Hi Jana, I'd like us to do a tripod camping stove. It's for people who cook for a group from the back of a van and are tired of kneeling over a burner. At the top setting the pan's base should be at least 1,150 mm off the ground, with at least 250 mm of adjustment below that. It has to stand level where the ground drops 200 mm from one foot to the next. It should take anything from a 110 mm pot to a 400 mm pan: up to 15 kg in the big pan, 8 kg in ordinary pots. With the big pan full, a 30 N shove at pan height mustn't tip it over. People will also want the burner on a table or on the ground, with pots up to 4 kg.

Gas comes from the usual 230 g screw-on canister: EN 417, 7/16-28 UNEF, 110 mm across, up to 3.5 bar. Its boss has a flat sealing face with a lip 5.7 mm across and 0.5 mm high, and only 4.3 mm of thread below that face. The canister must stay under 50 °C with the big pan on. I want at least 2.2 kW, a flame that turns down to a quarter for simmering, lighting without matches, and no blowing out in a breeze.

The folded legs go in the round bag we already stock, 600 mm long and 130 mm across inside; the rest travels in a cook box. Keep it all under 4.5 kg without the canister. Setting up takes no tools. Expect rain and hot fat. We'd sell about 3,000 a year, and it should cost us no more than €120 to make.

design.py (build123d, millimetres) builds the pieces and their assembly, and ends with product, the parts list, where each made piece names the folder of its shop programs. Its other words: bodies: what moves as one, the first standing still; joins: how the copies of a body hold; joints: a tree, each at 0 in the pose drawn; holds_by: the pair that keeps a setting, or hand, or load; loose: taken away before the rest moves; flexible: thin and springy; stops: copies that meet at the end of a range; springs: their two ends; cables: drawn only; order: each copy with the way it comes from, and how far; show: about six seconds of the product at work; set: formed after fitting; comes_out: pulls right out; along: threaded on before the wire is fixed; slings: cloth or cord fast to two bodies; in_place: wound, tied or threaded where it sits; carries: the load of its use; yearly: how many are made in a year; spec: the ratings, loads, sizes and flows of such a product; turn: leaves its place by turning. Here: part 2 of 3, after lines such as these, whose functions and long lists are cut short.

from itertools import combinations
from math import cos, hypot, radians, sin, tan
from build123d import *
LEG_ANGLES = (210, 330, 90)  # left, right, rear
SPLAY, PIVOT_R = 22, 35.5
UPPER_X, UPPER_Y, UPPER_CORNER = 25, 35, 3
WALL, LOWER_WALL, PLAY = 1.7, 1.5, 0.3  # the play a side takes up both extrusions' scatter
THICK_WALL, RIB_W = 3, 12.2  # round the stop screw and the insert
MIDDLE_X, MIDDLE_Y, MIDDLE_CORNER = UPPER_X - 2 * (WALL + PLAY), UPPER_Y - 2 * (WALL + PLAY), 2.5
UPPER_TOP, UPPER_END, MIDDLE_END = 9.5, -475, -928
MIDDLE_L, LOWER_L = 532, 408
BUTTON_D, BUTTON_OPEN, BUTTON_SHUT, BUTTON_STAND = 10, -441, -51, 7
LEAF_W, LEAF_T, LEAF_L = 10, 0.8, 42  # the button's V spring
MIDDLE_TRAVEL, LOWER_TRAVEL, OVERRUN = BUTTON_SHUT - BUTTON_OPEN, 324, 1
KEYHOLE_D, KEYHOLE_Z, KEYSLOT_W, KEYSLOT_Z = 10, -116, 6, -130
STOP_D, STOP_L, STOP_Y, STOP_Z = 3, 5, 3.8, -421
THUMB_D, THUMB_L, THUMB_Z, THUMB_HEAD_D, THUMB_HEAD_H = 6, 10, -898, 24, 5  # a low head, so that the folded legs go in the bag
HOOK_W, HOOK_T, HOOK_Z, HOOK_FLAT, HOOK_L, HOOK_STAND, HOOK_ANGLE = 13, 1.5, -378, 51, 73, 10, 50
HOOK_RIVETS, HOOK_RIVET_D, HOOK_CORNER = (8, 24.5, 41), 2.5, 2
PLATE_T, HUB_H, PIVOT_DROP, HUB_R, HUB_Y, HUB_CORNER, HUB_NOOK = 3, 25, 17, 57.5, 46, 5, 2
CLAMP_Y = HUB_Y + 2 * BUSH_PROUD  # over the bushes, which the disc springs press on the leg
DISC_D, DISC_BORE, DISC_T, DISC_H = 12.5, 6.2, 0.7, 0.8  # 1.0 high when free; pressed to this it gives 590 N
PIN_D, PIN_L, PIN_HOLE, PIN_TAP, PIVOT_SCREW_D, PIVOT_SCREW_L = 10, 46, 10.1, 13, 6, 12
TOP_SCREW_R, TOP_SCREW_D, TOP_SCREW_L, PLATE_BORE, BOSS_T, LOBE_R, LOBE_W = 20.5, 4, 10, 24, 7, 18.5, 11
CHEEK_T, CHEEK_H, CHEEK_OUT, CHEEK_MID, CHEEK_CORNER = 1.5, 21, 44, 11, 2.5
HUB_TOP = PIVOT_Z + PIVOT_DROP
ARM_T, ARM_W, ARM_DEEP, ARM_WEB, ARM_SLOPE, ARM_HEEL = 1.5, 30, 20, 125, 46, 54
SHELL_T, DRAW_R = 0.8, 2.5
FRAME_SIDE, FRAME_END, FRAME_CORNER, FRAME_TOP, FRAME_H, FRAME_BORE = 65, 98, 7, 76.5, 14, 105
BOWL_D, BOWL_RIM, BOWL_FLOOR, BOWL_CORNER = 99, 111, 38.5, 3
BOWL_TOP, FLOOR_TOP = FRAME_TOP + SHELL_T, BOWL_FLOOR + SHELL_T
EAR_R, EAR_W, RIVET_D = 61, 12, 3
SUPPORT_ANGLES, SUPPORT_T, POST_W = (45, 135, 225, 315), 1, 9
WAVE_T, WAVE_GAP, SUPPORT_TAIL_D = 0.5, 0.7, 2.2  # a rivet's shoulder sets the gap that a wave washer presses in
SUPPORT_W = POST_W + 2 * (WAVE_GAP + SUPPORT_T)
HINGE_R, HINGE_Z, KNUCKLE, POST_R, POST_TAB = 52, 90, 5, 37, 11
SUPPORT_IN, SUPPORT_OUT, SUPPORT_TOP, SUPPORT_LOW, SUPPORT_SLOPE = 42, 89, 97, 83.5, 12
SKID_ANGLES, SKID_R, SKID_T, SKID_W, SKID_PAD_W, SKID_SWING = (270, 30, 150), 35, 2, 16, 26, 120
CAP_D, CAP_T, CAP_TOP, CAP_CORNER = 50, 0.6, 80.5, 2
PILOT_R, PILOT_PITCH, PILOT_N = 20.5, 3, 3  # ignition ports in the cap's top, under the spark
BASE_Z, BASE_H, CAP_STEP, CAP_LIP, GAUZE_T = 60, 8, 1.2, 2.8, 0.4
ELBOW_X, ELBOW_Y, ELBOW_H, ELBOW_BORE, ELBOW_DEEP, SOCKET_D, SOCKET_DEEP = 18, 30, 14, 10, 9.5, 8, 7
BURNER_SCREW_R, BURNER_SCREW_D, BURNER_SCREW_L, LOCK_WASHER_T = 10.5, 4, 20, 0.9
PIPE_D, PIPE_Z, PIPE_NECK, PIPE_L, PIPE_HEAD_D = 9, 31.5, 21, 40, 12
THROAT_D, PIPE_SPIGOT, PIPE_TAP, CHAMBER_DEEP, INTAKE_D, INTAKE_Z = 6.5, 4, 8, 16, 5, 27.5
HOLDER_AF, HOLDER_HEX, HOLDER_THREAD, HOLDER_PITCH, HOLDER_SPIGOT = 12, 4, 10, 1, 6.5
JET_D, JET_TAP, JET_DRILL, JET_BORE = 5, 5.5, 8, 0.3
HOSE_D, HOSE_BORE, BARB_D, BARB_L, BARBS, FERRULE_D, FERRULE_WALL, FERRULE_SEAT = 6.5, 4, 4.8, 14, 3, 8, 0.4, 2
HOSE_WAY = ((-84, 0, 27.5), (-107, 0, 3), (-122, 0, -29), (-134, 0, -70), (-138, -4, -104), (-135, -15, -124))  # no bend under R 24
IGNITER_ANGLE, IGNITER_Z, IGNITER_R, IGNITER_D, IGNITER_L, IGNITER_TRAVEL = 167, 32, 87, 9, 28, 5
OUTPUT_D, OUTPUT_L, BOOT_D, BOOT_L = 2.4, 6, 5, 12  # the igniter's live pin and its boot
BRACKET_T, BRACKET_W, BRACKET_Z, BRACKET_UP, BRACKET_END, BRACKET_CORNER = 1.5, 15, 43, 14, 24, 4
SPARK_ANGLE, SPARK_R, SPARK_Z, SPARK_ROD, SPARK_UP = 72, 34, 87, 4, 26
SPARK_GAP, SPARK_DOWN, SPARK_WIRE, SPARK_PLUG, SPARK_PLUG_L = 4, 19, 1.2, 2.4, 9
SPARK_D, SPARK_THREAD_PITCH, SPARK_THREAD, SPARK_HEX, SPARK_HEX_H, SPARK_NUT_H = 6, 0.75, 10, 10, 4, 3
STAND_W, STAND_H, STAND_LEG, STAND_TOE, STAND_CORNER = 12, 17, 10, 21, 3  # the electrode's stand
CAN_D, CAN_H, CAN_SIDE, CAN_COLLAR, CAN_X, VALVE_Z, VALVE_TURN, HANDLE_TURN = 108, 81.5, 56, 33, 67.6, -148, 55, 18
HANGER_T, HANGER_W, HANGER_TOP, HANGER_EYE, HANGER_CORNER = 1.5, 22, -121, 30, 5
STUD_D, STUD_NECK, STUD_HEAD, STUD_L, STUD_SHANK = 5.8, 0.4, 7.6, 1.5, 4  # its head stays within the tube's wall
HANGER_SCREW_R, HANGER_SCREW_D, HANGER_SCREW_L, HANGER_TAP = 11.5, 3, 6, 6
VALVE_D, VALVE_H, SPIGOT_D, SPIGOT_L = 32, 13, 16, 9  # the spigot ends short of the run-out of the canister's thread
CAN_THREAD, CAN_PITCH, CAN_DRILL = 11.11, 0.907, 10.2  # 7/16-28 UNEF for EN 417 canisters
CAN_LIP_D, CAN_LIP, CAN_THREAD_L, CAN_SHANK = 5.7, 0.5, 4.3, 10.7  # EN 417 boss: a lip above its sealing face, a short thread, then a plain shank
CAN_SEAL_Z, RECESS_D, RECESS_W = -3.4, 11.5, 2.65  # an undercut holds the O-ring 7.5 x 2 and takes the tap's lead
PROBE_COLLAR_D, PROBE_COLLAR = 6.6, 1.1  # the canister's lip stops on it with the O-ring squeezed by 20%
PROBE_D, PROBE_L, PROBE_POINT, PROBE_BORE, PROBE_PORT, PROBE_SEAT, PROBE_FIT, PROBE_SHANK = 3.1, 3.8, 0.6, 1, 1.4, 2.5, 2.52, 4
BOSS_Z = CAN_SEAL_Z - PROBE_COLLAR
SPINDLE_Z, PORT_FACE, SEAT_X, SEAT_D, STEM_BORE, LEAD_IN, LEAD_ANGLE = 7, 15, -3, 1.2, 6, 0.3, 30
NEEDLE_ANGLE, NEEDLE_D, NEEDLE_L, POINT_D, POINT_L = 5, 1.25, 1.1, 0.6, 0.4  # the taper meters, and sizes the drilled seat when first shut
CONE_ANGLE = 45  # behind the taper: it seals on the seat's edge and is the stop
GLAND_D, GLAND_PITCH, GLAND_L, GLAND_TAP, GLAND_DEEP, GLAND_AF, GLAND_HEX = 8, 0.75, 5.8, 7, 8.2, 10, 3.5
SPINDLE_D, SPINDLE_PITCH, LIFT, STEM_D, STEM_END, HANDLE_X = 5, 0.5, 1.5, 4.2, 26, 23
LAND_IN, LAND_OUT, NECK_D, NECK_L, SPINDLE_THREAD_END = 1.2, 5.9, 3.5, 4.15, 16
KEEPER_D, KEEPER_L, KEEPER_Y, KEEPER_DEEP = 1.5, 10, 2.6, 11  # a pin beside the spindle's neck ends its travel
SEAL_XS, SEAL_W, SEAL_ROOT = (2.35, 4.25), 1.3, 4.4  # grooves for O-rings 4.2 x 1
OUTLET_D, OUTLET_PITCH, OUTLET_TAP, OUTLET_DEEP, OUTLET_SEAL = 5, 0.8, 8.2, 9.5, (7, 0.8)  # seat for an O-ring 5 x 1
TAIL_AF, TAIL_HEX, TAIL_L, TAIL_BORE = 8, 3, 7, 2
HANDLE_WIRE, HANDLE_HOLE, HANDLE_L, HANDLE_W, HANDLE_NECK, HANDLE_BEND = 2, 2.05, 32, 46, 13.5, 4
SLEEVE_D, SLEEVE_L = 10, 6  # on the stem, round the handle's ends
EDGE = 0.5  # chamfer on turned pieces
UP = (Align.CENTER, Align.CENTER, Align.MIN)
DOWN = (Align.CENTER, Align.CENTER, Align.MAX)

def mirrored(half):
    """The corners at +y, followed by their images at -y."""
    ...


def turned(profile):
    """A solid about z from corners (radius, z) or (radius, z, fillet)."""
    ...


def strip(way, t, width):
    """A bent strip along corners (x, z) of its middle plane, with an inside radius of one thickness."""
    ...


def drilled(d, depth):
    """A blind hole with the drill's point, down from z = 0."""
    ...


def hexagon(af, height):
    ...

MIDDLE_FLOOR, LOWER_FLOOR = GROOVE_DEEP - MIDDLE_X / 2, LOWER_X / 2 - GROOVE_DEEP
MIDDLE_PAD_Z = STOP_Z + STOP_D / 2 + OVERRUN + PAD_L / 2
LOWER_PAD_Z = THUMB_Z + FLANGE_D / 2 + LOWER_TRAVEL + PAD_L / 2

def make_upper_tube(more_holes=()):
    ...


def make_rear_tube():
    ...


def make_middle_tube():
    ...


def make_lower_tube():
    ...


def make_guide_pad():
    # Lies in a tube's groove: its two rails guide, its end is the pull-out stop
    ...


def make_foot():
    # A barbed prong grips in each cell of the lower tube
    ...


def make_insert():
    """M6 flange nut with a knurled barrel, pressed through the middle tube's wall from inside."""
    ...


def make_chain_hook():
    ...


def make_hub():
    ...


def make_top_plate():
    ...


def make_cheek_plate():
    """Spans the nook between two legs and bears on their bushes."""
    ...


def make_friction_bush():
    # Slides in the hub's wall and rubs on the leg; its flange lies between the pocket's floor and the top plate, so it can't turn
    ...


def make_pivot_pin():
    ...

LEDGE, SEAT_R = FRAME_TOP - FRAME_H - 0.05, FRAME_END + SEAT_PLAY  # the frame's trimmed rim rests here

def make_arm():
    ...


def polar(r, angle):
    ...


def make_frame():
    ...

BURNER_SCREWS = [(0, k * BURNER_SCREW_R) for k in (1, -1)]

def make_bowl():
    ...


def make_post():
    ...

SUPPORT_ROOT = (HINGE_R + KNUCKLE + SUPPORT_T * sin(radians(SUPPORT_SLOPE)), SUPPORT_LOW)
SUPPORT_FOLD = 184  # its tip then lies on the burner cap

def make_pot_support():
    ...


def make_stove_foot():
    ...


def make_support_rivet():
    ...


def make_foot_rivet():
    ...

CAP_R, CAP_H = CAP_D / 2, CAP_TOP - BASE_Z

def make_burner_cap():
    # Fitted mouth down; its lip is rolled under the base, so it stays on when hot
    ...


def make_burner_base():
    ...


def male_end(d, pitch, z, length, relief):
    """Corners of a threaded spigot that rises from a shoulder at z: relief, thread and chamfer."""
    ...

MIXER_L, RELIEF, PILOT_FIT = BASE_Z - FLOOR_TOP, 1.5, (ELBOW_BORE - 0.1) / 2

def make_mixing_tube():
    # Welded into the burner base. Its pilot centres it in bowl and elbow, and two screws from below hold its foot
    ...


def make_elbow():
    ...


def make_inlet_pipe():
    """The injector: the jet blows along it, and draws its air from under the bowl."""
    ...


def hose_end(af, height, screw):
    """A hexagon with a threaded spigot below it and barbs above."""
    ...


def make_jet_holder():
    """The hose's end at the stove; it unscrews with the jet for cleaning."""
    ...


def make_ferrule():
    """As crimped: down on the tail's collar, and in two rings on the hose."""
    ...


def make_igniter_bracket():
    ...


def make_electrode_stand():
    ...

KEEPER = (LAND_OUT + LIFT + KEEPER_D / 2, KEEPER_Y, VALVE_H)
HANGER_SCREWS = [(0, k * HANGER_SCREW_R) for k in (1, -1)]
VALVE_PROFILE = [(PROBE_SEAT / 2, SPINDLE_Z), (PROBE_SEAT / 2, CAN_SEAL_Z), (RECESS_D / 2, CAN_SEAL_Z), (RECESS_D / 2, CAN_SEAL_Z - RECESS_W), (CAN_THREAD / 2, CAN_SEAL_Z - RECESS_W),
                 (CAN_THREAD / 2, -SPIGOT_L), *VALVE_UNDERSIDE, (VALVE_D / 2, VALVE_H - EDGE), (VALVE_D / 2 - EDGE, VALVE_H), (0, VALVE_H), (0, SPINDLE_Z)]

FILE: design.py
def make_valve_body():
    with BuildPart() as body:
        add(turned(VALVE_PROFILE))
        for side in (90, -90):
            with Locations(Pos(0, 0, SPINDLE_Z) * Rot(0, side, 0) * Pos(0, 0, PORT_FACE)):
                Box(VALVE_D, VALVE_D, VALVE_D, align=UP, mode=Mode.SUBTRACT)  # a flat for each port
                if side > 0:  # gland thread, O-ring bore with its lead-in, and needle seat
                    bores = (GLAND_D, GLAND_TAP), (GLAND_D - GLAND_PITCH, GLAND_DEEP), (STEM_BORE, PORT_FACE - SEAT_X), (SEAT_D, PORT_FACE + 8)
                    with Locations((0, 0, -GLAND_DEEP)):
                        Cone(STEM_BORE / 2, STEM_BORE / 2 + LEAD_IN, LEAD_IN / tan(radians(LEAD_ANGLE)), align=DOWN, mode=Mode.SUBTRACT)
                else:
                    bores = OUTLET_SEAL, (OUTLET_D, OUTLET_TAP)
                    add(drilled(OUTLET_D - OUTLET_PITCH, OUTLET_DEEP), mode=Mode.SUBTRACT)
                for d, depth in bores:
                    Cylinder(d / 2, depth, align=DOWN, mode=Mode.SUBTRACT)
        with Locations(KEEPER):
            add(drilled(KEEPER_D, KEEPER_DEEP), mode=Mode.SUBTRACT)
        with Locations(*[Pos(at) * Rot(180, 0, 0) for at in HANGER_SCREWS]):
            Cylinder(HANGER_SCREW_D / 2, HANGER_TAP, align=DOWN, mode=Mode.SUBTRACT)
            add(drilled(HANGER_SCREW_D - 0.5, HANGER_TAP + 1.5), mode=Mode.SUBTRACT)
    return body.part


PROBE_TIP = [(PROBE_D / 2 - PROBE_POINT, -PROBE_L), (PROBE_D / 2, PROBE_POINT - PROBE_L), (PROBE_D / 2, 0), (PROBE_COLLAR_D / 2, 0)]
PROBE_TAIL = [(PROBE_FIT / 2, PROBE_COLLAR + PROBE_SHANK), (PROBE_FIT / 2, PROBE_COLLAR), (PROBE_COLLAR_D / 2, PROBE_COLLAR)]


def make_centre_pin():
    """Hollow; it opens the canister's poppet and takes the gas in at its side. Its knurled shank is pressed home to the collar."""
    with BuildPart() as pin:
        add(turned([(0, -PROBE_L), *PROBE_TIP, *PROBE_TAIL[::-1], (0, PROBE_COLLAR + PROBE_SHANK)]))
        Hole(PROBE_BORE / 2)
        with Locations((0, 0, PROBE_PORT - PROBE_L)):
            Cylinder(PROBE_BORE / 2, 2 * PROBE_D, rotation=(90, 0, 0), mode=Mode.SUBTRACT)
    return pin.part


TAIL_THREAD = [(r, -z) for r, z in male_end(OUTLET_D, OUTLET_PITCH, 0, TAIL_L, RELIEF)]


def make_hose_tail():
    return hose_end(TAIL_AF, TAIL_HEX, TAIL_THREAD)


LAND = STEM_BORE / 2 - 0.05
NEEDLE = [(POINT_D / 2, SEAT_X - NEEDLE_L - POINT_L), (NEEDLE_D / 2 - NEEDLE_L * tan(radians(NEEDLE_ANGLE)), SEAT_X - NEEDLE_L), (NEEDLE_D / 2, SEAT_X),
          (NECK_D / 2, SEAT_X + (NECK_D - NEEDLE_D) / 2 / tan(radians(CONE_ANGLE))), (NECK_D / 2, LAND_IN), (LAND, LAND_IN)]
STEM = [(STEM_D / 2 - EDGE, STEM_END), (STEM_D / 2, STEM_END - EDGE), (STEM_D / 2, SPINDLE_THREAD_END), (SPINDLE_D / 2, SPINDLE_THREAD_END - 0.4)]


def make_spindle():
    grooves = [c for x in SEAL_XS for c in ((LAND, x - SEAL_W / 2), (SEAL_ROOT / 2, x - SEAL_W / 2), (SEAL_ROOT / 2, x + SEAL_W / 2), (LAND, x + SEAL_W / 2))]
    neck = [(LAND, LAND_OUT), (NECK_D / 2, LAND_OUT), (NECK_D / 2, LAND_OUT + NECK_L), (SPINDLE_D / 2, LAND_OUT + NECK_L)]
    with BuildPart() as spindle:
        add(turned([(0, NEEDLE[0][1]), *NEEDLE, *grooves, *neck, *STEM[::-1], (0, STEM_END)]))
        with Locations((0, 0, HANDLE_X)):
            Cylinder(HANDLE_HOLE / 2, STEM_D, rotation=(90, 0, 0), mode=Mode.SUBTRACT)
    return spindle.part


GLAND_SCREW = male_end(GLAND_D, GLAND_PITCH, 0, GLAND_L, SEAL_W)


def make_gland_nut():
    """Carries the spindle's thread."""
    with BuildPart() as nut:
        add(hexagon(GLAND_AF, -GLAND_HEX))
        add(turned([(0, 0), *GLAND_SCREW, (0, GLAND_L)]))
        Hole(SPINDLE_D / 2)
    return nut.part


def make_handle_sleeve():
    """Lengthens the stem's cross hole, so that the handle's ends can't twist out."""
    with BuildPart() as sleeve:
        Cylinder(SLEEVE_D / 2, SLEEVE_L)
        chamfer(sleeve.edges().filter_by(GeomType.CIRCLE).group_by(Axis.Z)[-1], EDGE)
        Hole(STEM_D / 2 + 0.05)
        Cylinder(HANDLE_HOLE / 2, SLEEVE_D, rotation=(90, 0, 0), mode=Mode.SUBTRACT)
    return sleeve.part


HANDLE_WAY = mirrored([(0, 0.1), (0, HANDLE_NECK / 2), (HANDLE_L, HANDLE_W / 2)])
HANDLE_SWING = (-46, 160)  # from the canister's shoulder to folded over the valve


def make_handle():
    """Its two ends are sprung through the sleeve into the spindle, and their bends rub on the sleeve."""
    with BuildPart() as handle:
        with BuildLine():
            FilletPolyline(*HANDLE_WAY, radius=HANDLE_BEND)
        with BuildSketch(Plane.XZ.offset(-HANDLE_WAY[0][1])):
            Circle(HANDLE_WIRE / 2)
        sweep()
    return handle.part


HANGER_REACH, HANGER_H = CAN_X - UPPER_X / 2, HANGER_TOP - VALVE_Z
STUD_Z = KEYSLOT_Z - (KEYSLOT_W - STUD_D) / 2  # at the foot of the keyhole
HANGER_X = HANGER_T / 2
HANGER_WAY = [(HANGER_X, HANGER_H), (HANGER_X, -HANGER_X), (HANGER_REACH, -HANGER_X)]
EYE_HOLES = [(SPIGOT_D + 0.4, (0, 0)), *[(HANGER_SCREW_D + 0.4, polar(HANGER_SCREW_R, VALVE_TURN + a)) for a in (90, -90)]]


def make_hanger():
    with BuildPart() as hanger:
        add(strip(HANGER_WAY, HANGER_T, HANGER_W))
        fillet(hanger.edges().filter_by(Axis.X).group_by(Axis.Z)[-1], HANGER_CORNER)
        with Locations((HANGER_REACH, 0, 0)):
            Cylinder(HANGER_EYE / 2, HANGER_T, align=DOWN)
            for d, at in EYE_HOLES:
                with Locations(at):
                    Hole(d / 2)
        with Locations((HANGER_X, 0, STUD_Z - VALVE_Z)):
            Cylinder(STUD_SHANK / 2 + 0.05, HANGER_T, rotation=(0, 90, 0), mode=Mode.SUBTRACT)
    return hanger.part


STUD = [(STUD_SHANK / 2, -HANGER_T), (STUD_SHANK / 2, 0), (STUD_D / 2, 0), (STUD_D / 2, STUD_NECK), (STUD_HEAD / 2, STUD_NECK + (STUD_HEAD - STUD_D) / 2), (STUD_HEAD / 2, STUD_L)]


def make_hanger_stud():
    return turned([(0, -HANGER_T), *STUD, (0, STUD_L)])


# ---------------------------------------------------------------- bought parts

def make_ring(outer, bore, t):
    with BuildPart() as ring:
        Cylinder(outer / 2, t, align=UP)
        Hole(bore / 2)
    return ring.part


def make_o_ring(bore, cord):
    with BuildPart() as ring:
        Torus((bore + cord) / 2, cord / 2)
    return ring.part


def make_nut(af, bore, t):
    with BuildPart() as nut:
        add(hexagon(af, t))
        Hole(bore / 2)
    return nut.part


def make_button_screw(d, length, head, key):
    high = 0.55 * d
    with BuildPart() as screw:
        with BuildSketch(Plane.XZ):
            with BuildLine():
                Polyline((0.37 * d, high), (0, high), (0, -length), (0.4 * d, -length), (d / 2, 0.1 * d - length), (d / 2, 0), (head / 2, 0), (head / 2, 0.15 * high))
                RadiusArc((head / 2, 0.15 * high), (0.37 * d, high), -0.55 * head)
            make_face()
        revolve(axis=Axis.Z)
        with Locations((0, 0, high)):
            add(hexagon(key, -0.6 * high), mode=Mode.SUBTRACT)
    return screw.part


def make_disc_spring():
    return turned([(DISC_D / 2, 0), (DISC_D / 2, DISC_T), (DISC_BORE / 2, DISC_H), (DISC_BORE / 2, DISC_H - DISC_T)])


def make_keeper_pin():
    with BuildPart() as pin:
        Cylinder(KEEPER_D / 2, KEEPER_L, align=DOWN)
        chamfer(pin.edges().filter_by(GeomType.CIRCLE), 0.15)
        Hole(KEEPER_D / 2 - 0.3)
    return pin.part

def make_gauze():
    r, h = CAP_R - CAP_T, CAP_H - 2 * CAP_T - CAP_CORNER
    return turned([(0, 0), (r, 0, CAP_CORNER), (r, -h), (r - GAUZE_T, -h), (r - GAUZE_T, -GAUZE_T, CAP_CORNER - GAUZE_T), (0, -GAUZE_T)])


def make_stop_screw():
    with BuildPart() as screw:
        Cylinder(STOP_D / 2, STOP_L, align=DOWN)
        chamfer(screw.edges().group_by(Axis.Z)[0], 0.35)
        add(hexagon(1.5, -1.5), mode=Mode.SUBTRACT)
    return screw.part


def make_rivet(d, grip):
    with BuildPart() as rivet:
        with BuildSketch(Plane.XZ):
            with BuildLine():
                Polyline((0.875 * d, 0), (d / 2, 0), (d / 2, -grip), (0.875 * d, -grip))
                TangentArc((0, -grip - 0.6 * d), (0.875 * d, -grip), tangent=(1, 0))
                Line((0, -grip - 0.6 * d), (0, 0.6 * d))
                TangentArc((0, 0.6 * d), (0.875 * d, 0), tangent=(1, 0))
            make_face()
        revolve(axis=Axis.Z)
    return rivet.part


def make_hook_rivet():
    """Semi-tubular: the oval head lies inside the tube, the tip is rolled over the hook."""
    r, head, bore, rolled, grip = HOOK_RIVET_D / 2, 4.5 / 2, 1.75 / 2, 3.8 / 2, THICK_WALL + HOOK_T
    return turned([(0, 0.8), (r, 0.8, 2), (head, 0.2), (head, 0), (r, 0), (r, -grip), (rolled, -grip), (rolled, -grip - 0.5, 0.4), (bore, -grip - 0.5, 0.4), (bore, 0.5 - grip), (0, 0.5 - grip)])


def make_thumb_screw():
    """Its head is knurled, and drawn at the knurl's outside."""
    return turned([(0, -THUMB_L), (THUMB_D / 2 - 0.6, -THUMB_L), (THUMB_D / 2, 0.6 - THUMB_L), (THUMB_D / 2, 0),
                   (THUMB_HEAD_D / 2, 0, 0.5), (THUMB_HEAD_D / 2, THUMB_HEAD_H, 0.5), (0, THUMB_HEAD_H)])


LEAF_Z = MIDDLE_Y / 2 - WALL - LEAF_T / 2


def make_snap_spring():
    flat = BUTTON_D / 2 + 2
    with BuildPart() as clip:
        with BuildSketch(Plane.XZ):
            with BuildLine():
                FilletPolyline((flat, LEAF_Z), (-flat, LEAF_Z), (-LEAF_L, 2.4), (-LEAF_L, -2.4), (-flat, -LEAF_Z), (flat, -LEAF_Z), radius=1.8)
            trace(line_width=LEAF_T)
        extrude(amount=LEAF_W / 2, both=True)
    return clip.part


def make_snap_button():
    root, crown = LEAF_Z + LEAF_T / 2, MIDDLE_Y / 2 + BUTTON_STAND
    return turned([(0, root), (BUTTON_D / 2, root), (BUTTON_D / 2, crown, 0.35 * BUTTON_D), (0, crown)])


def make_jet():
    with BuildPart() as jet:
        add(hexagon(6, 3))
        add(turned([(0, -4), (JET_D / 2 - 0.4, -4), (JET_D / 2, -3.6), (JET_D / 2, 3), (1.8, 4), (0, 4)]))
        add(turned([(0, -4), (1.1, -4), (1.1, 2.2), (JET_BORE / 2, 3.2), (JET_BORE / 2, 4), (0, 4)]), mode=Mode.SUBTRACT)
    return jet.part


def make_hose(start, end):
    """From the stove's barb to the valve's, straight over both."""
    a, b = Plane(start), Plane(end)
    free = [p.origin + p.z_dir * (BARB_L + 1) for p in (a, b)]
    with BuildPart() as hose:
        with BuildLine():
            Line(a.origin, free[0])
            Spline(free[0], *HOSE_WAY, free[1], tangents=(a.z_dir, -b.z_dir), tangent_scalars=(1, 1))
            Line(free[1], b.origin)
        with BuildSketch(a):
            Circle(HOSE_D / 2)
            Circle(HOSE_BORE / 2, mode=Mode.SUBTRACT)
        sweep()
    return hose.part


def make_canister():
    """EN 417, 230 g; z = 0 is the top of its collar and of its lip, and its boss has the 7/16-28 UNEF thread."""
    r, c, boss, side, run_out = CAN_D / 2, CAN_COLLAR / 2, CAN_THREAD / 2, CAN_SIDE - CAN_H, -CAN_LIP - CAN_THREAD_L
    outside = [(0, 12 - CAN_H), (r / 2, 12 - CAN_H, 40), (r - 2, 3 - CAN_H), (r - 2, -CAN_H, 0.8), (r + 1, -CAN_H, 1), (r + 1, 3 - CAN_H, 0.4), (r, 3 - CAN_H),
               (r, side + 3, 12), (r - 12, side + 11, 6), (r - 25, -6, 25), (c - 1, -4), (c, -3, 1), (c, 0, 1.2), (c - 3.5, 0, 1.2), (c - 3.5, -6, 0.5),
               (CAN_SHANK / 2, -6), (CAN_SHANK / 2, run_out), (boss, run_out), (boss, -CAN_LIP, 0.5), (CAN_LIP_D / 2, -CAN_LIP), (2, 0), (1.75, 0)]
    inside = [(1.75, -7), (r - 26, -7.5), (r - 1, side), (r - 1, 5 - CAN_H), (r / 2, 13 - CAN_H), (0, 13 - CAN_H)]
    return turned(outside + inside)


def make_igniter():
    # The body behind the button
    with BuildPart() as body:
        add(turned([(0, -IGNITER_L - OUTPUT_L), (OUTPUT_D / 2, -IGNITER_L - OUTPUT_L), (OUTPUT_D / 2, -IGNITER_L), (IGNITER_D / 2 - 0.6, -IGNITER_L),
                    (IGNITER_D / 2 - 0.6, -9), (IGNITER_D / 2, -9), (IGNITER_D / 2, 0), (6, 0), (6, 2, 0.5), (3.6, 2), (3.6, -IGNITER_TRAVEL - 1), (0, -IGNITER_TRAVEL - 1)]))
    return body.part


def make_igniter_button():
    return turned([(0, -1), (3.5, -1), (3.5, 13, 2), (0, 13)])


def make_electrode_ceramic():
    with BuildPart() as ceramic:
        with Locations((0, 0, -SPARK_DOWN)):
            Cylinder(SPARK_ROD / 2, SPARK_UP + SPARK_DOWN, align=UP)
        chamfer(ceramic.edges().group_by(Axis.Z)[-1], 0.5)
        chamfer(ceramic.edges().group_by(Axis.Z)[0], 0.5)
        with Locations((0, 0, -SPARK_DOWN)):
            Cylinder(SPARK_WIRE / 2, SPARK_UP + SPARK_DOWN, align=UP, mode=Mode.SUBTRACT)
    return ceramic.part


def make_electrode_wire():
    top, tip = [z - FLOOR_TOP - STAND_H for z in (SPARK_Z, CAP_TOP + SPARK_GAP + SPARK_WIRE / 2)]
    with BuildPart() as wire:
        with BuildLine():
            FilletPolyline((0, 0, -SPARK_DOWN), (0, 0, top), (PILOT_R - SPARK_R, 0, tip), radius=SPARK_WIRE * 1.2)
        with BuildSketch(Plane.XY.offset(-SPARK_DOWN)):
            Circle(SPARK_WIRE / 2)
        sweep()
        with Locations((0, 0, -SPARK_DOWN)):
            Cylinder(SPARK_PLUG / 2, SPARK_PLUG_L, align=DOWN)  # the terminal
        chamfer(wire.edges().group_by(Axis.Z)[0], 0.5)
    return wire.part


def make_electrode_bush():
    with BuildPart() as bush:
        with BuildSketch():
            RegularPolygon(SPARK_HEX / 2, 6, major_radius=False)
        extrude(amount=SPARK_HEX_H)
        Cylinder(SPARK_D / 2, SPARK_THREAD, align=DOWN)  # the thread, at its major diameter
        chamfer(bush.edges().group_by(Axis.Z)[0], SPARK_THREAD_PITCH / 2)
        with Locations((0, 0, SPARK_HEX_H)):
            Cylinder(SPARK_ROD / 2 + 0.7, 1, align=UP)  # rolled on the ceramic
        Cylinder(SPARK_ROD / 2, 40, mode=Mode.SUBTRACT)
    return bush.part


def make_electrode_nut():
    with BuildPart() as nut:
        with BuildSketch(Plane.XY.offset(-BRACKET_T - SPARK_NUT_H)):
            RegularPolygon(SPARK_HEX / 2, 6, major_radius=False)
            Circle(SPARK_D / 2 + 0.02, mode=Mode.SUBTRACT)
        extrude(amount=SPARK_NUT_H)
    return nut.part


# ---------------------------------------------------------------- places

TO_X, TO_Y = Rot(0, 90, 0), Rot(-90, 0, 0)  # turn a piece's z to +x, to +y
FROM_X, FROM_Y = Rot(0, -90, 0), Rot(90, 0, 0)  # to -x, to -y
top = Pos(0, 0, HUB_TOP)
spokes = [top * Rot(0, 0, a) for a in LEG_ANGLES]
pivots = [s * Pos(PIVOT_R, 0, -PIVOT_DROP) for s in spokes]
legs = [p * Rot(0, -SPLAY, 0) for p in pivots]
lowers = [leg * Pos(-PLAY, 0, MIDDLE_END) for leg in legs]  # pushed to the inner wall by the thumb screws
thumbs = [leg * Pos(LOWER_FLOOR - PLAY + THUMB_L, 0, THUMB_Z) * TO_X for leg in legs]
nooks = [s * Rot(0, 0, 60) for s in spokes]
rays = [top * Rot(0, 0, a) for a in SUPPORT_ANGLES]
hinges = [r * Pos(HINGE_R, 0, HINGE_Z) for r in rays]
skids = [top * Rot(0, 0, a) * Pos(SKID_R, 0, BOWL_FLOOR) for a in SKID_ANGLES]
pipe = top * Pos(-ELBOW_X / 2, 0, PIPE_Z) * FROM_X
holder = pipe * Pos(0, 0, PIPE_L)
under_elbow = [top * Pos(*at, BOWL_FLOOR - ELBOW_H) * Rot(180, 0, 0) for at in BURNER_SCREWS]
igniter = top * Rot(0, 0, IGNITER_ANGLE) * Pos(IGNITER_R, 0, IGNITER_Z) * TO_X
spark = top * Rot(0, 0, SPARK_ANGLE) * Pos(SPARK_R, 0, FLOOR_TOP + STAND_H)
hanger = legs[0] * Pos(UPPER_X / 2, 0, VALVE_Z)
valve = legs[0] * Pos(CAN_X, 0, VALVE_Z) * Rot(0, 0, VALVE_TURN)
stem = valve * Pos(0, 0, SPINDLE_Z) * TO_X * Rot(0, 0, -HANDLE_TURN)
outlet = valve * Pos(-PORT_FACE, 0, SPINDLE_Z) * FROM_X
hose_ends = holder * Pos(0, 0, HOLDER_HEX), outlet * Pos(0, 0, TAIL_HEX)

if __name__ == "__main__":
    upper, middle, lower, pad, foot, insert = make_upper_tube(), make_middle_tube(), make_lower_tube(), make_guide_pad(), make_foot(), make_insert()
    arm, cheek, pin, post, support, skid = make_arm(), make_cheek_plate(), make_pivot_pin(), make_post(), make_pot_support(), make_stove_foot()
    thumb, snap, stop, ferrule, seal = make_thumb_screw(), make_snap_button(), make_stop_screw(), make_ferrule(), make_o_ring(4.2, 1)
    snap_spring, bush, disc, lock_washer = make_snap_spring(), make_friction_bush(), make_disc_spring(), make_ring(7.6, 4.1, LOCK_WASHER_T)
    burner_screw, hanger_screw = make_button_screw(BURNER_SCREW_D, BURNER_SCREW_L, 7.6, 2.5), make_button_screw(HANGER_SCREW_D, HANGER_SCREW_L, 5.7, 2)
    pivot_screw, top_screw = make_button_screw(PIVOT_SCREW_D, PIVOT_SCREW_L, 10.5, 4), make_button_screw(TOP_SCREW_D, TOP_SCREW_L, 7.6, 2.5)
    wave, skid_wave = make_ring(7, 3.2, WAVE_T), make_ring(9, 4.3, WAVE_T)
    hook_rivet, ear_rivet = make_hook_rivet(), make_rivet(RIVET_D, 2 * SHELL_T)
    hinge_rivet, skid_rivet = make_support_rivet(), make_foot_rivet()
    assembly = Compound(children=[
        spokes[0] * Pos(0, 0, -PLATE_T) * make_hub(),  # Hub-1
        spokes[0] * Pos(0, 0, -PLATE_T) * make_top_plate(),  # Top plate-1
        *[n * Pos(TOP_SCREW_R, 0, 0) * top_screw for n in nooks],  # Top screw
        *[n * Pos(0, 0, -PIVOT_DROP) * TO_X * Rot(0, 0, 90) * cheek for n in nooks],  # Cheek plate
        *[p * TO_Y * pin for p in pivots],  # Pivot pin
        *[p * Rot(0, 0, a) * FROM_Y * Pos(0, 0, UPPER_Y / 2) * bush for p in pivots for a in (180, 0)],  # Friction bush
        *[p * side * Pos(0, 0, CLAMP_Y / 2 + CHEEK_T) * disc for p in pivots for side in (TO_Y, FROM_Y)],  # Disc spring
        *[p * side * Pos(0, 0, CLAMP_Y / 2 + CHEEK_T + DISC_H) * pivot_screw for p in pivots for side in (TO_Y, FROM_Y)],  # Pivot screw
        *[s * Pos(ARM_HEEL, 0, 0) * Rot(0, -ARM_SLOPE, 0) * arm for s in spokes],  # Arm
        *[leg * upper for leg in legs[:2]],  # Upper tube
        legs[2] * make_rear_tube(),  # Rear tube-1
        legs[2] * Pos(-UPPER_X / 2, 0, HOOK_Z) * FROM_X * make_chain_hook(),  # Chain hook-1
        *[legs[2] * Pos(THICK_WALL - UPPER_X / 2, 0, HOOK_Z + z) * TO_X * hook_rivet for z in HOOK_RIVETS],  # Hook rivet
        *[leg * Pos(-UPPER_X / 2, STOP_Y, STOP_Z) * FROM_X * stop for leg in legs],  # Stop screw
        *[leg * Pos(0, 0, MIDDLE_END) * middle for leg in legs],  # Middle tube
        *[leg * Pos(0, 0, BUTTON_OPEN) * TO_Y * Rot(0, 0, -90) * snap_spring for leg in legs],  # Snap spring
        *[leg * Pos(0, 0, BUTTON_OPEN) * TO_Y * snap for leg in legs],  # Snap button
        *[leg * Pos(MIDDLE_FLOOR, 0, MIDDLE_PAD_Z) * FROM_X * pad for leg in legs],  # Guide pad
        *[leg * Pos(MIDDLE_X / 2 - THICK_WALL, 0, THUMB_Z) * TO_X * insert for leg in legs],  # Insert
        *[t * thumb for t in thumbs],  # Thumb screw
        *[low * lower for low in lowers],  # Lower tube
        *[low * Pos(LOWER_FLOOR, 0, LOWER_PAD_Z - MIDDLE_END) * TO_X * pad for low in lowers],  # Guide pad
        *[low * foot for low in lowers],  # Foot
        spokes[0] * Pos(0, 0, FRAME_TOP) * make_frame(),  # Frame-1
        top * Pos(0, 0, BOWL_FLOOR) * make_bowl(),  # Bowl-1
        *[s * Pos(EAR_R, 0, BOWL_TOP) * ear_rivet for s in spokes],  # Bowl rivet
        *[r * Pos(POST_R, 0, FLOOR_TOP) * TO_X * Rot(0, 0, 180) * post for r in rays],  # Post
        *[r * Pos(SUPPORT_ROOT[0], 0, SUPPORT_ROOT[1]) * Rot(0, -SUPPORT_SLOPE, 0) * support for r in rays],  # Pot support
        *[h * side * Pos(0, 0, POST_W / 2 + WAVE_GAP - WAVE_T) * wave for h in hinges for side in (TO_Y, FROM_Y)],  # Support washer
        *[h * TO_Y * Pos(0, 0, SUPPORT_W / 2) * hinge_rivet for h in hinges],  # Support rivet
        *[s * skid for s in skids],  # Stove foot
        *[s * Pos(0, 0, -SKID_T - WAVE_T) * skid_wave for s in skids],  # Foot washer
        *[s * Pos(0, 0, -SKID_T - WAVE_GAP) * Rot(180, 0, 0) * skid_rivet for s in skids],  # Foot rivet
        top * Pos(0, 0, BOWL_FLOOR) * make_elbow(),  # Elbow-1
        *[u * lock_washer for u in under_elbow],  # Lock washer
        *[u * Pos(0, 0, LOCK_WASHER_T) * burner_screw for u in under_elbow],  # Burner screw
        pipe * make_inlet_pipe(),  # Inlet pipe-1
        holder * make_jet_holder(),  # Jet holder-1
        holder * Pos(0, 0, -HOLDER_SPIGOT) * Rot(180, 0, 0) * make_jet(),  # Jet-1
        top * Pos(0, 0, FLOOR_TOP) * make_mixing_tube(),  # Mixing tube-1
        top * Pos(0, 0, BASE_Z) * make_burner_base(),  # Burner base-1
        top * Pos(0, 0, CAP_TOP - CAP_T) * make_gauze(),  # Gauze-1
        top * Rot(0, 0, SPARK_ANGLE) * Pos(0, 0, CAP_TOP) * Rot(180, 0, 0) * make_burner_cap(),  # Burner cap-1
        top * Rot(0, 0, IGNITER_ANGLE) * Pos(BOWL_D / 2, 0, 0) * make_igniter_bracket(),  # Igniter bracket-1
        igniter * make_igniter(),  # Igniter-1
        igniter * Pos(0, 0, -IGNITER_L - BOOT_L) * make_ring(BOOT_D, OUTPUT_D, BOOT_L),  # Igniter boot-1
        igniter * make_igniter_button(),  # Igniter button-1
        igniter * Pos(0, 0, -BRACKET_T - 3) * make_nut(12, IGNITER_D, 3),  # Igniter nut-1
        spark * Pos(0, 0, -STAND_H) * Rot(0, 0, 90) * make_electrode_stand(),  # Electrode stand-1
        spark * make_electrode_ceramic(),  # Electrode ceramic-1
        spark * make_electrode_wire(),  # Electrode wire-1
        spark * make_electrode_bush(),  # Electrode bush-1
        spark * make_electrode_nut(),  # Electrode nut-1
        top * make_hose(*[top.inverse() * end * Pos(0, 0, FERRULE_SEAT) for end in hose_ends]),  # Hose-1
        *[end * ferrule for end in hose_ends],  # Ferrule
        outlet * make_hose_tail(),  # Hose tail-1
        valve * make_valve_body(),  # Valve body-1
        valve * Pos(0, 0, BOSS_Z) * make_centre_pin(),  # Centre pin-1
        valve * Pos(KEEPER) * Pos(0, 0, -EDGE) * make_keeper_pin(),  # Keeper pin-1
        stem * make_spindle(),  # Spindle-1
        *[stem * Pos(0, 0, x) * seal for x in SEAL_XS],  # Stem seal
        outlet * Pos(0, 0, -OUTLET_SEAL[1] / 2) * make_o_ring(5, 1),  # Outlet seal-1
        stem * Pos(0, 0, PORT_FACE) * Rot(180, 0, 0) * make_gland_nut(),  # Gland nut-1

        stem * Pos(0, 0, HANDLE_X) * make_handle_sleeve(),  # Handle sleeve-1
        stem * Pos(0, 0, HANDLE_X) * FROM_X * make_handle(),  # Handle-1

        valve * Pos(0, 0, (CAN_SEAL_Z + BOSS_Z - CAN_LIP) / 2) * make_o_ring(7.5, 2),  # Canister seal-1
        valve * Pos(0, 0, BOSS_Z) * make_canister(),  # Canister-1
        hanger * make_hanger(),  # Hanger-1
        legs[0] * Pos(UPPER_X / 2, 0, STUD_Z) * FROM_X * make_hanger_stud(),  # Hanger stud-1
        *[valve * Pos(*at, -HANGER_T) * Rot(180, 0, 0) * hanger_screw for at in HANGER_SCREWS],  # Hanger screw
    ])


# ---------------------------------------------------------------- product


def at(place, x=0, y=0, z=0):
    return list((place * Pos(x, y, z)).position)


def way(place, x=0, y=0, z=0):
    return list((place * Pos(x, y, z)).position - place.position)


def made(name, material, finish, **more):
    return {name: {"folder": name.lower().replace(" ", "_"), "material": material, "finish": finish, **more}}


def thread(male, d, pitch, start, end):
    """A thread along z if start and end are numbers."""
    start, end = [p if isinstance(p, list) else [0, 0, p] for p in (start, end)]
    return {"male": male, "d": d, "pitch": pitch, "from": start, "to": end}


def copies(name, first, last):
    return [f"{name}-{k}" for k in range(first, last + 1)]


def put(names, place, x, y, z, travel):
    return {"put": [names] if isinstance(names, str) else names, "from": way(place, x, y, z), "travel": travel}


STEEL, BRIGHT, ALLOY, BLACK, BRASS = "stainless steel 304", "stainless steel", "aluminium 6063-T6", "black anodised", "brass C360"
A2, ZINC = {"material": STEEL, "finish": BRIGHT}, {"material": "zinc steel", "finish": "zinc steel"}
IGNITER, ELECTRODE = "piezo igniter M9x1, push button, metal case, 14 kV", "spark electrode M6x0.75, ceramic 4 x 45"
SIDES, UPPERS = ("left", "right", "rear"), ("Upper tube-1", "Upper tube-2", "Rear tube-1")
SNAP = "tube snap button 10 mm, single, for 31 mm tube, 22 N"

bodies, joints, stops, leg_steps = {"hub": []}, [], [], []
for k, (side, leg, tube_name) in enumerate(zip(SIDES, legs, UPPERS), 1):
    middle_name, lower_name, button_name, screw_name = [f"{n}-{k}" for n in ("Middle tube", "Lower tube", "Snap button", "Thumb screw")]
    hook = ["Chain hook-1", *copies("Hook rivet", 1, 3)] if side == "rear" else []
    bodies |= {f"{side} leg": [tube_name, f"Stop screw-{k}", *hook], f"{side} middle": [middle_name, f"Snap spring-{k}", f"Guide pad-{k}", f"Insert-{k}"],
               f"{side} lower": [lower_name, f"Guide pad-{k + 3}", f"Foot-{k}"], f"{side} screw": [screw_name], f"{side} button": [button_name]}
    joints += [
        {"name": f"{side} fold", "type": "hinge", "on": "hub", "moves": f"{side} leg", "at": at(leg), "axis": way(leg, y=1), "range": [0, SPLAY],
         "lifted": True, "holds_by": [f"Friction bush-{2 * k}", tube_name]},
        {"name": f"{side} button", "type": "slide", "on": f"{side} middle", "moves": f"{side} button", "at": at(leg, z=BUTTON_OPEN), "axis": way(leg, y=-1), "range": [0, BUTTON_STAND]},
        {"name": f"{side} stow", "type": "slide", "on": f"{side} leg", "moves": f"{side} middle", "at": at(leg, z=UPPER_END), "axis": way(leg, z=1),
         "range": [-OVERRUN, MIDDLE_TRAVEL + OVERRUN], "after": {f"{side} button": BUTTON_STAND}, "lifted": True, "holds_by": [button_name, tube_name]},
        {"name": f"{side} loosen", "type": "screw", "on": f"{side} middle", "moves": f"{side} screw", "at": at(thumbs[k - 1]), "axis": way(leg, x=1), "pitch": 1,
         "range": [0, 9 * 360], "comes_out": True},
        {"name": f"{side} level", "type": "slide", "on": f"{side} middle", "moves": f"{side} lower", "at": at(leg, z=MIDDLE_END), "axis": way(leg, z=-1),
         "range": [0, LOWER_TRAVEL], "after": {f"{side} loosen": 360}, "lifted": True, "holds_by": [screw_name, lower_name]}]
    stops += [*[{"joint": f"{side} fold", "at": a, "between": [tube_name, "Hub-1"]} for a in (0, SPLAY)],
              {"joint": f"{side} stow", "at": -OVERRUN, "between": [f"Guide pad-{k}", f"Stop screw-{k}"]},
              {"joint": f"{side} stow", "at": MIDDLE_TRAVEL + OVERRUN, "between": [middle_name, f"Pivot pin-{k}"]},
              {"joint": f"{side} level", "at": 0, "between": [f"Foot-{k}", middle_name]},
              {"joint": f"{side} level", "at": LOWER_TRAVEL, "between": [f"Guide pad-{k + 3}", f"Insert-{k}"]}]
    leg_steps += [
        {"group": f"{side} lower", "steps": [{"put": [lower_name]}, put(f"Guide pad-{k + 3}", leg, 1, 0, 0, 10)]},
        {"group": f"{side} middle", "steps": [
            {"put": [middle_name]}, {"put": [f"Insert-{k}"], "path": [way(leg, x=-6), way(leg, z=-50)]}, put(f"@{side} lower", leg, 0, 0, 1, MIDDLE_L + 10),
            put(f"Foot-{k}", leg, 0, 0, -1, 20), put(screw_name, leg, 1, 0, 0, 15), put(f"Guide pad-{k}", leg, -1, 0, 0, 10),
            {"put": [f"Snap spring-{k}", button_name], "path": [way(leg, y=-BUTTON_STAND - WALL - PLAY), way(leg, z=100)]}]},
        *([{"group": "rear upper", "steps": [{"put": [tube_name]}, put(hook[0], leg, -1, 0, 0, 10), put(hook[1:], leg, 1, 0, 0, 6)]}] if hook else []),
        {"group": f"{side} leg", "steps": [
            {"put": [f"@{side} middle"]}, put("@rear upper" if hook else tube_name, leg, 0, 0, 1, 100) | {"aside": {button_name: way(leg, y=-BUTTON_STAND)}},
            put(f"Stop screw-{k}", leg, -1, 0, 0, 10)]}]
for k, hinge in enumerate(hinges, 1):
    bodies[f"support {k}"] = [f"Pot support-{k}", f"Support rivet-{k}"]
    joints.append({"name": f"support {k}", "type": "hinge", "on": "stove", "moves": f"support {k}", "at": at(hinge), "axis": way(hinge, y=-1),
                   "range": [0, SUPPORT_FOLD], "holds_by": [f"Support washer-{2 * k}", f"Pot support-{k}"]})
    stops += [{"joint": f"support {k}", "at": 0, "between": [f"Pot support-{k}", f"Post-{k}"]},
              {"joint": f"support {k}", "at": SUPPORT_FOLD, "between": [f"Pot support-{k}", "Burner cap-1"]}]
for k, place in enumerate(skids, 1):
    bodies[f"foot {k}"] = [f"Stove foot-{k}"]
    joints.append({"name": f"foot {k}", "type": "hinge", "on": "stove", "moves": f"foot {k}", "at": at(place), "axis": [0, 0, -1],
                   "range": [0, SKID_SWING], "after": {"lift stove": 50}, "holds_by": [f"Foot washer-{k}", f"Stove foot-{k}"]})
    stops += [{"joint": f"foot {k}", "at": a, "between": [f"Stove foot-{k}", "Bowl-1"]} for a in (0, SKID_SWING)]
OPEN, GAS = 360 * LIFT / SPINDLE_PITCH, {"of": "butane", "bar": 3.5, "bore": JET_BORE}
ELECTRODE_PARTS = [f"Electrode {n}-1" for n in ("bush", "ceramic", "wire")]

product = {
    "name": "Tripod camping stove",
    "yearly": 3000,
    "pieces": {
        **made("Hub", "aluminium A380", "black paint"),
        **made("Upper tube", ALLOY, BLACK), **made("Rear tube", ALLOY, BLACK),
        **made("Middle tube", ALLOY, BLACK), **made("Lower tube", ALLOY, BLACK),
        **made("Guide pad", "PA6-GF30", "black plastic"), **made("Friction bush", "PA6-GF30", "black plastic"),
        **made("Foot", "rubber EPDM", "black rubber"),
        **{k: v for name in ("Top plate", "Cheek plate", "Arm", "Chain hook", "Bowl", "Post", "Stove foot", "Burner base",
                             "Pot support", "Igniter bracket", "Electrode stand", "Hanger", "Hanger stud") for k, v in made(name, STEEL, BRIGHT).items()},
        **{k: v for name in ("Support rivet", "Foot rivet", "Burner cap", "Ferrule") for k, v in made(name, STEEL, BRIGHT, set=True).items()},
        **made("Pivot pin", "stainless steel 303", BRIGHT), **made("Insert", "stainless steel 303", BRIGHT),
        **made("Handle", "stainless spring steel 301", BRIGHT, flexible=True),
        **made("Frame", STEEL, "blackened steel"),
        **made("Jet holder", BRASS, "brass", threads=[thread(True, HOLDER_THREAD, HOLDER_PITCH, -RELIEF, -HOLDER_SPIGOT)]),
        **made("Inlet pipe", BRASS, "brass", threads=[thread(False, HOLDER_THREAD, HOLDER_PITCH, PIPE_L, PIPE_L - PIPE_TAP)]),
        **made("Mixing tube", STEEL, BRIGHT),
        **made("Elbow", BRASS, "brass"), **made("Centre pin", BRASS, "brass"), **made("Handle sleeve", BRASS, "brass"),
        **made("Hose tail", BRASS, "brass", threads=[thread(True, OUTLET_D, OUTLET_PITCH, -RELIEF, -TAIL_L)]),
        **made("Valve body", BRASS, "nickel", threads=[thread(False, GLAND_D, GLAND_PITCH, [PORT_FACE, 0, SPINDLE_Z], [PORT_FACE - GLAND_TAP, 0, SPINDLE_Z]),
                                                       thread(False, OUTLET_D, OUTLET_PITCH, [-PORT_FACE, 0, SPINDLE_Z], [OUTLET_TAP - PORT_FACE, 0, SPINDLE_Z])]),
        **made("Gland nut", BRASS, "brass", threads=[thread(True, GLAND_D, GLAND_PITCH, SEAL_W, GLAND_L), thread(False, SPINDLE_D, SPINDLE_PITCH, -GLAND_HEX, GLAND_L)]),
        **made("Spindle", "stainless steel 303", BRIGHT, threads=[thread(True, SPINDLE_D, SPINDLE_PITCH, LAND_OUT + NECK_L, SPINDLE_THREAD_END)]),
        "Top screw": {"bought": f"ISO7380 M{TOP_SCREW_D}x{TOP_SCREW_L}", **A2},
        "Pivot screw": {"bought": f"ISO7380 M{PIVOT_SCREW_D}x{PIVOT_SCREW_L}", **A2},
        "Stop screw": {"bought": f"ISO4026 M{STOP_D}x{STOP_L}", "material": STEEL, "finish": "blackened steel"},
        "Hook rivet": {"bought": "semi-tubular rivet 2.5 x 6, oval head, stainless, grips 4.5", "grams": 0.26, "set": True, **A2},
        "Bowl rivet": {"bought": "RIVET 3x1.6", **A2},
        "Support washer": {"bought": "DIN137 M3", **A2}, "Foot washer": {"bought": "DIN137 M4", **A2},
        "Disc spring": {"bought": "disc spring DIN 2093 A, 12.5 x 6.2 x 0.7, 660 N", "material": "stainless spring steel 301", "finish": BRIGHT, "grams": 0.5},
        "Burner screw": {"bought": f"ISO7380 M{BURNER_SCREW_D}x{BURNER_SCREW_L}", **A2},
        "Lock washer": {"bought": "spring lock washer M4, DIN 127 B, 4.1 x 7.6 x 0.9", "grams": 0.2, **A2},
        "Hanger screw": {"bought": f"ISO7380 M{HANGER_SCREW_D}x{HANGER_SCREW_L}", **A2},
        "Keeper pin": {"bought": "slotted spring pin ISO 8752 1.5 x 10, heavy duty, 1.58 kN", "material": "stainless spring steel 301", "finish": BRIGHT, "grams": 0.1},
        "Gauze": {"bought": "burner gauze cup 49 x 17, woven stainless wire, 40 mesh", "grams": 3, **A2},
        "Snap spring": {"bought": SNAP, "material": "stainless spring steel 301", "finish": BRIGHT, "grams": 7, "flexible": True},
        "Snap button": {"bought": SNAP, "grams": 5, **A2},
        "Thumb screw": {"bought": f"knurled thumb screw M{THUMB_D} x {THUMB_L}, low head {THUMB_HEAD_D} x {THUMB_HEAD_H}, stainless A1", "material": "stainless steel 303", "finish": BRIGHT,
                        "grams": 20, "threads": [thread(True, THUMB_D, 1, 0, -THUMB_L)]},
        "Jet": {"bought": "gas jet M5, 0.30 mm", "material": "brass", "finish": "brass", "grams": 1.3, "threads": [thread(True, JET_D, 0.8, -4, 0)]},
        "Hose": {"bought": "LPG hose 4 x 6.5, FKM in stainless braid, 20 bar", "material": "rubber FKM", "finish": BRIGHT, "grams": 14},
        "Stem seal": {"bought": "ORING 4.2x1", "material": "rubber NBR"}, "Outlet seal": {"bought": "ORING 5x1", "material": "rubber NBR"},
        "Canister seal": {"bought": "ORING 7.5x2", "material": "rubber NBR"},
        "Canister": {"bought": "gas canister EN 417, 230 g, 7/16-28 UNEF", "material": "steel DC01", "finish": "white paint", "grams": 380, "threads": [thread(True, CAN_THREAD, CAN_PITCH, -CAN_LIP - CAN_THREAD_L, -CAN_LIP)]},
        "Igniter": {"bought": IGNITER, "material": "brass", "finish": "blackened steel", "grams": 9, "threads": [thread(True, IGNITER_D, 1, 0, -9)]},
        "Igniter button": {"bought": IGNITER, "material": "PA6-GF30", "finish": "black plastic", "grams": 1},
        "Igniter boot": {"bought": IGNITER, "material": "silicone", "finish": "black rubber", "grams": 0.2},
        "Igniter nut": {"bought": IGNITER, "grams": 1.5, "threads": [thread(False, IGNITER_D, 1, 0, 3)], **A2},
        "Electrode ceramic": {"bought": ELECTRODE, "material": "alumina ceramic", "finish": "#a8703f ceramic", "grams": 1.5},
        "Electrode wire": {"bought": ELECTRODE, "material": "heat-resisting steel FeCrAl", "finish": BRIGHT, "grams": 1},
        "Electrode bush": {"bought": ELECTRODE, "grams": 3.5, "threads": [thread(True, SPARK_D, SPARK_THREAD_PITCH, 0, -SPARK_THREAD)], **ZINC},
        "Electrode nut": {"bought": ELECTRODE, "grams": 1.4, "threads": [thread(False, SPARK_D, SPARK_THREAD_PITCH, -BRACKET_T, -BRACKET_T - SPARK_NUT_H)], **ZINC},
    },
    "bodies": {
        **bodies,
        "stove": ["Frame-1", "Bowl-1", *copies("Bowl rivet", 1, 3), *copies("Post", 1, 4), *copies("Support washer", 1, 8), "Electrode stand-1",
                  *copies("Foot washer", 1, 3), *copies("Foot rivet", 1, 3), "Jet holder-1", "Inlet pipe-1", "Jet-1", "Mixing tube-1", "Burner base-1", "Gauze-1",
                  "Burner cap-1", "Elbow-1", *copies("Burner screw", 1, 2), *copies("Lock washer", 1, 2),
                  "Igniter bracket-1", "Igniter-1", "Igniter boot-1", "Igniter nut-1", *ELECTRODE_PARTS, "Electrode nut-1", "Hose-1", "Ferrule-1"],
        "igniter button": ["Igniter button-1"],
        "valve body": ["Valve body-1", "Hanger-1", "Hanger stud-1", *copies("Hanger screw", 1, 2), "Canister seal-1", "Centre pin-1", "Gland nut-1", "Keeper pin-1",
                       "Hose tail-1", "Outlet seal-1", "Ferrule-2"],
        "canister": ["Canister-1"],
        "spindle": ["Spindle-1", *copies("Stem seal", 1, 2), "Handle sleeve-1"],
        "handle": ["Handle-1"],
    },
    "joins": [
        *[[f"Insert-{k}", f"Middle tube-{k}", "press"] for k in (1, 2, 3)],
        *[[f"Foot-{k}", f"Lower tube-{k}", "press"] for k in (1, 2, 3)],
        *[[f"Hook rivet-{k}", "Chain hook-1", "stake"] for k in (1, 2, 3)],
        *[[f"Support rivet-{k}", f"Pot support-{k}", "stake"] for k in (1, 2, 3, 4)], *[[f"Foot rivet-{k}", "Bowl-1", "stake"] for k in (1, 2, 3)],
        *[[name, "Bowl-1", "weld"] for name in (*copies("Post", 1, 4), "Igniter bracket-1", "Electrode stand-1")],  # spot welds; each post has a tack at the rim too
        ["Mixing tube-1", "Burner base-1", "weld"], ["Hanger stud-1", "Hanger-1", "weld"],  # TIG, round each spigot's end
        *[[f"Pivot screw-{k}", f"Pivot pin-{(k + 1) // 2}", "glue"] for k in range(1, 7)], *[[f"Stop screw-{k}", name, "glue"] for k, name in enumerate(UPPERS, 1)],
        ["Gland nut-1", "Valve body-1", "glue"], ["Hose tail-1", "Valve body-1", "glue"],
        ["Inlet pipe-1", "Elbow-1", "solder"],
        ["Burner cap-1", "Burner base-1", "crimp"],  # the rolled lip
        *[[*pair, "crimp"] for k, tail in ((1, "Jet holder-1"), (2, "Hose tail-1")) for pair in combinations((f"Ferrule-{k}", "Hose-1", tail), 2)],
        ["Centre pin-1", "Valve body-1", "press"], ["Keeper pin-1", "Valve body-1", "press"],
    ],
    "joints": [
        {"name": "lift stove", "type": "slide", "on": "hub", "moves": "stove", "at": at(top, z=LEDGE), "axis": [0, 0, 1], "range": [0, 50], "loose": True},
        {"name": "unhook", "type": "slide", "on": "left leg", "moves": "valve body", "at": at(hanger), "axis": way(hanger, z=1), "range": [0, KEYHOLE_Z - KEYSLOT_Z], "loose": True},  # up to the keyhole's eye
        {"name": "unscrew canister", "type": "screw", "on": "valve body", "moves": "canister", "at": at(valve), "axis": way(valve, z=-1), "pitch": CAN_PITCH,
         "range": [0, 7 * 360], "comes_out": True},
        {"name": "valve", "type": "screw", "on": "valve body", "moves": "spindle", "at": at(stem), "axis": way(stem, z=1), "pitch": SPINDLE_PITCH, "range": [0, OPEN],
         "holds_by": ["Stem seal-1", "Valve body-1"]},
        {"name": "fold handle", "type": "hinge", "on": "spindle", "moves": "handle", "at": at(stem, z=HANDLE_X), "axis": way(stem, y=-1), "range": HANDLE_SWING,
         "holds_by": ["Handle-1", "Handle sleeve-1"]},
        {"name": "spark", "type": "slide", "on": "stove", "moves": "igniter button", "at": at(igniter), "axis": way(igniter, z=-1), "range": [0, IGNITER_TRAVEL]},
        *joints,
    ],
    "stops": [*stops, {"joint": "valve", "at": 0, "between": ["Spindle-1", "Valve body-1"]}, {"joint": "valve", "at": OPEN, "between": ["Spindle-1", "Keeper pin-1"]},
              *[{"joint": "fold handle", "at": a, "between": ["Handle-1", name]} for a, name in zip(HANDLE_SWING, ("Canister-1", "Valve body-1"))]],
    "springs": [{"copy": f"Snap spring-{k}", "from": [f"{side} middle", at(leg, 0, -LEAF_Z, BUTTON_OPEN)], "to": [f"{side} button", at(leg, 0, LEAF_Z, BUTTON_OPEN)]}
                for k, (side, leg) in enumerate(zip(SIDES, legs), 1)],
    "slings": [["Hose-1", "stove", "valve body"]],
    "cables": [
        {"d": 2, "finish": "black rubber", "through": [["stove", at(igniter, z=-IGNITER_L - OUTPUT_L), way(igniter, z=-1)], ["stove", at(top, -28, 10, 28), [1, 0.2, -0.4]],
                                                       ["stove", at(top, 0, 21, 19), [1, 0.5, -0.1]], ["stove", at(spark, z=-SPARK_DOWN - SPARK_PLUG_L), [0, 0, 1]]]},  # spark lead; the igniter's case is its earth
    ],
    "order": [
        *leg_steps,
        {"group": "burner", "steps": [{"put": ["Elbow-1"]}, put("Inlet pipe-1", pipe, 0, 0, 1, 10)]},
        {"group": "jet", "steps": [{"put": ["Jet holder-1"]}, put("Jet-1", pipe, 0, 0, -1, 10)]},
        {"group": "feed", "steps": [{"put": ["@burner"]}, put("@jet", pipe, 0, 0, 1, 15)]},
        {"group": "head", "steps": [{"put": ["Mixing tube-1"]}, put("Burner base-1", top, 0, 0, 1, 20), put("Gauze-1", top, 0, 0, 1, 20), put("Burner cap-1", top, 0, 0, 1, 30)]},
        {"group": "hanger", "steps": [{"put": ["Hanger-1"]}, put("Hanger stud-1", hanger, -1, 0, 0, 5)]},
        {"group": "spindle", "steps": [{"put": ["Spindle-1"]}, put(copies("Stem seal", 1, 2), stem, 0, 0, -1, 15), put("Gland nut-1", stem, 0, 0, 1, 25)]},
        {"group": "valve", "steps": [
            {"put": ["Valve body-1"]}, put("Canister seal-1", valve, 0, 0, -1, 15), put("Centre pin-1", valve, 0, 0, -1, 15), put("@spindle", stem, 0, 0, 1, 25),
            put("Keeper pin-1", valve, 0, 0, 1, 15), put("@hanger", valve, 0, 0, -1, 40), put(copies("Hanger screw", 1, 2), valve, 0, 0, -1, 15),
            put("Handle sleeve-1", stem, 0, 0, 1, 10), put("Handle-1", stem, 0, 0, 1, 10), put("Outlet seal-1", outlet, 0, 0, 1, 5), put("Hose tail-1", outlet, 0, 0, 1, 10)]},
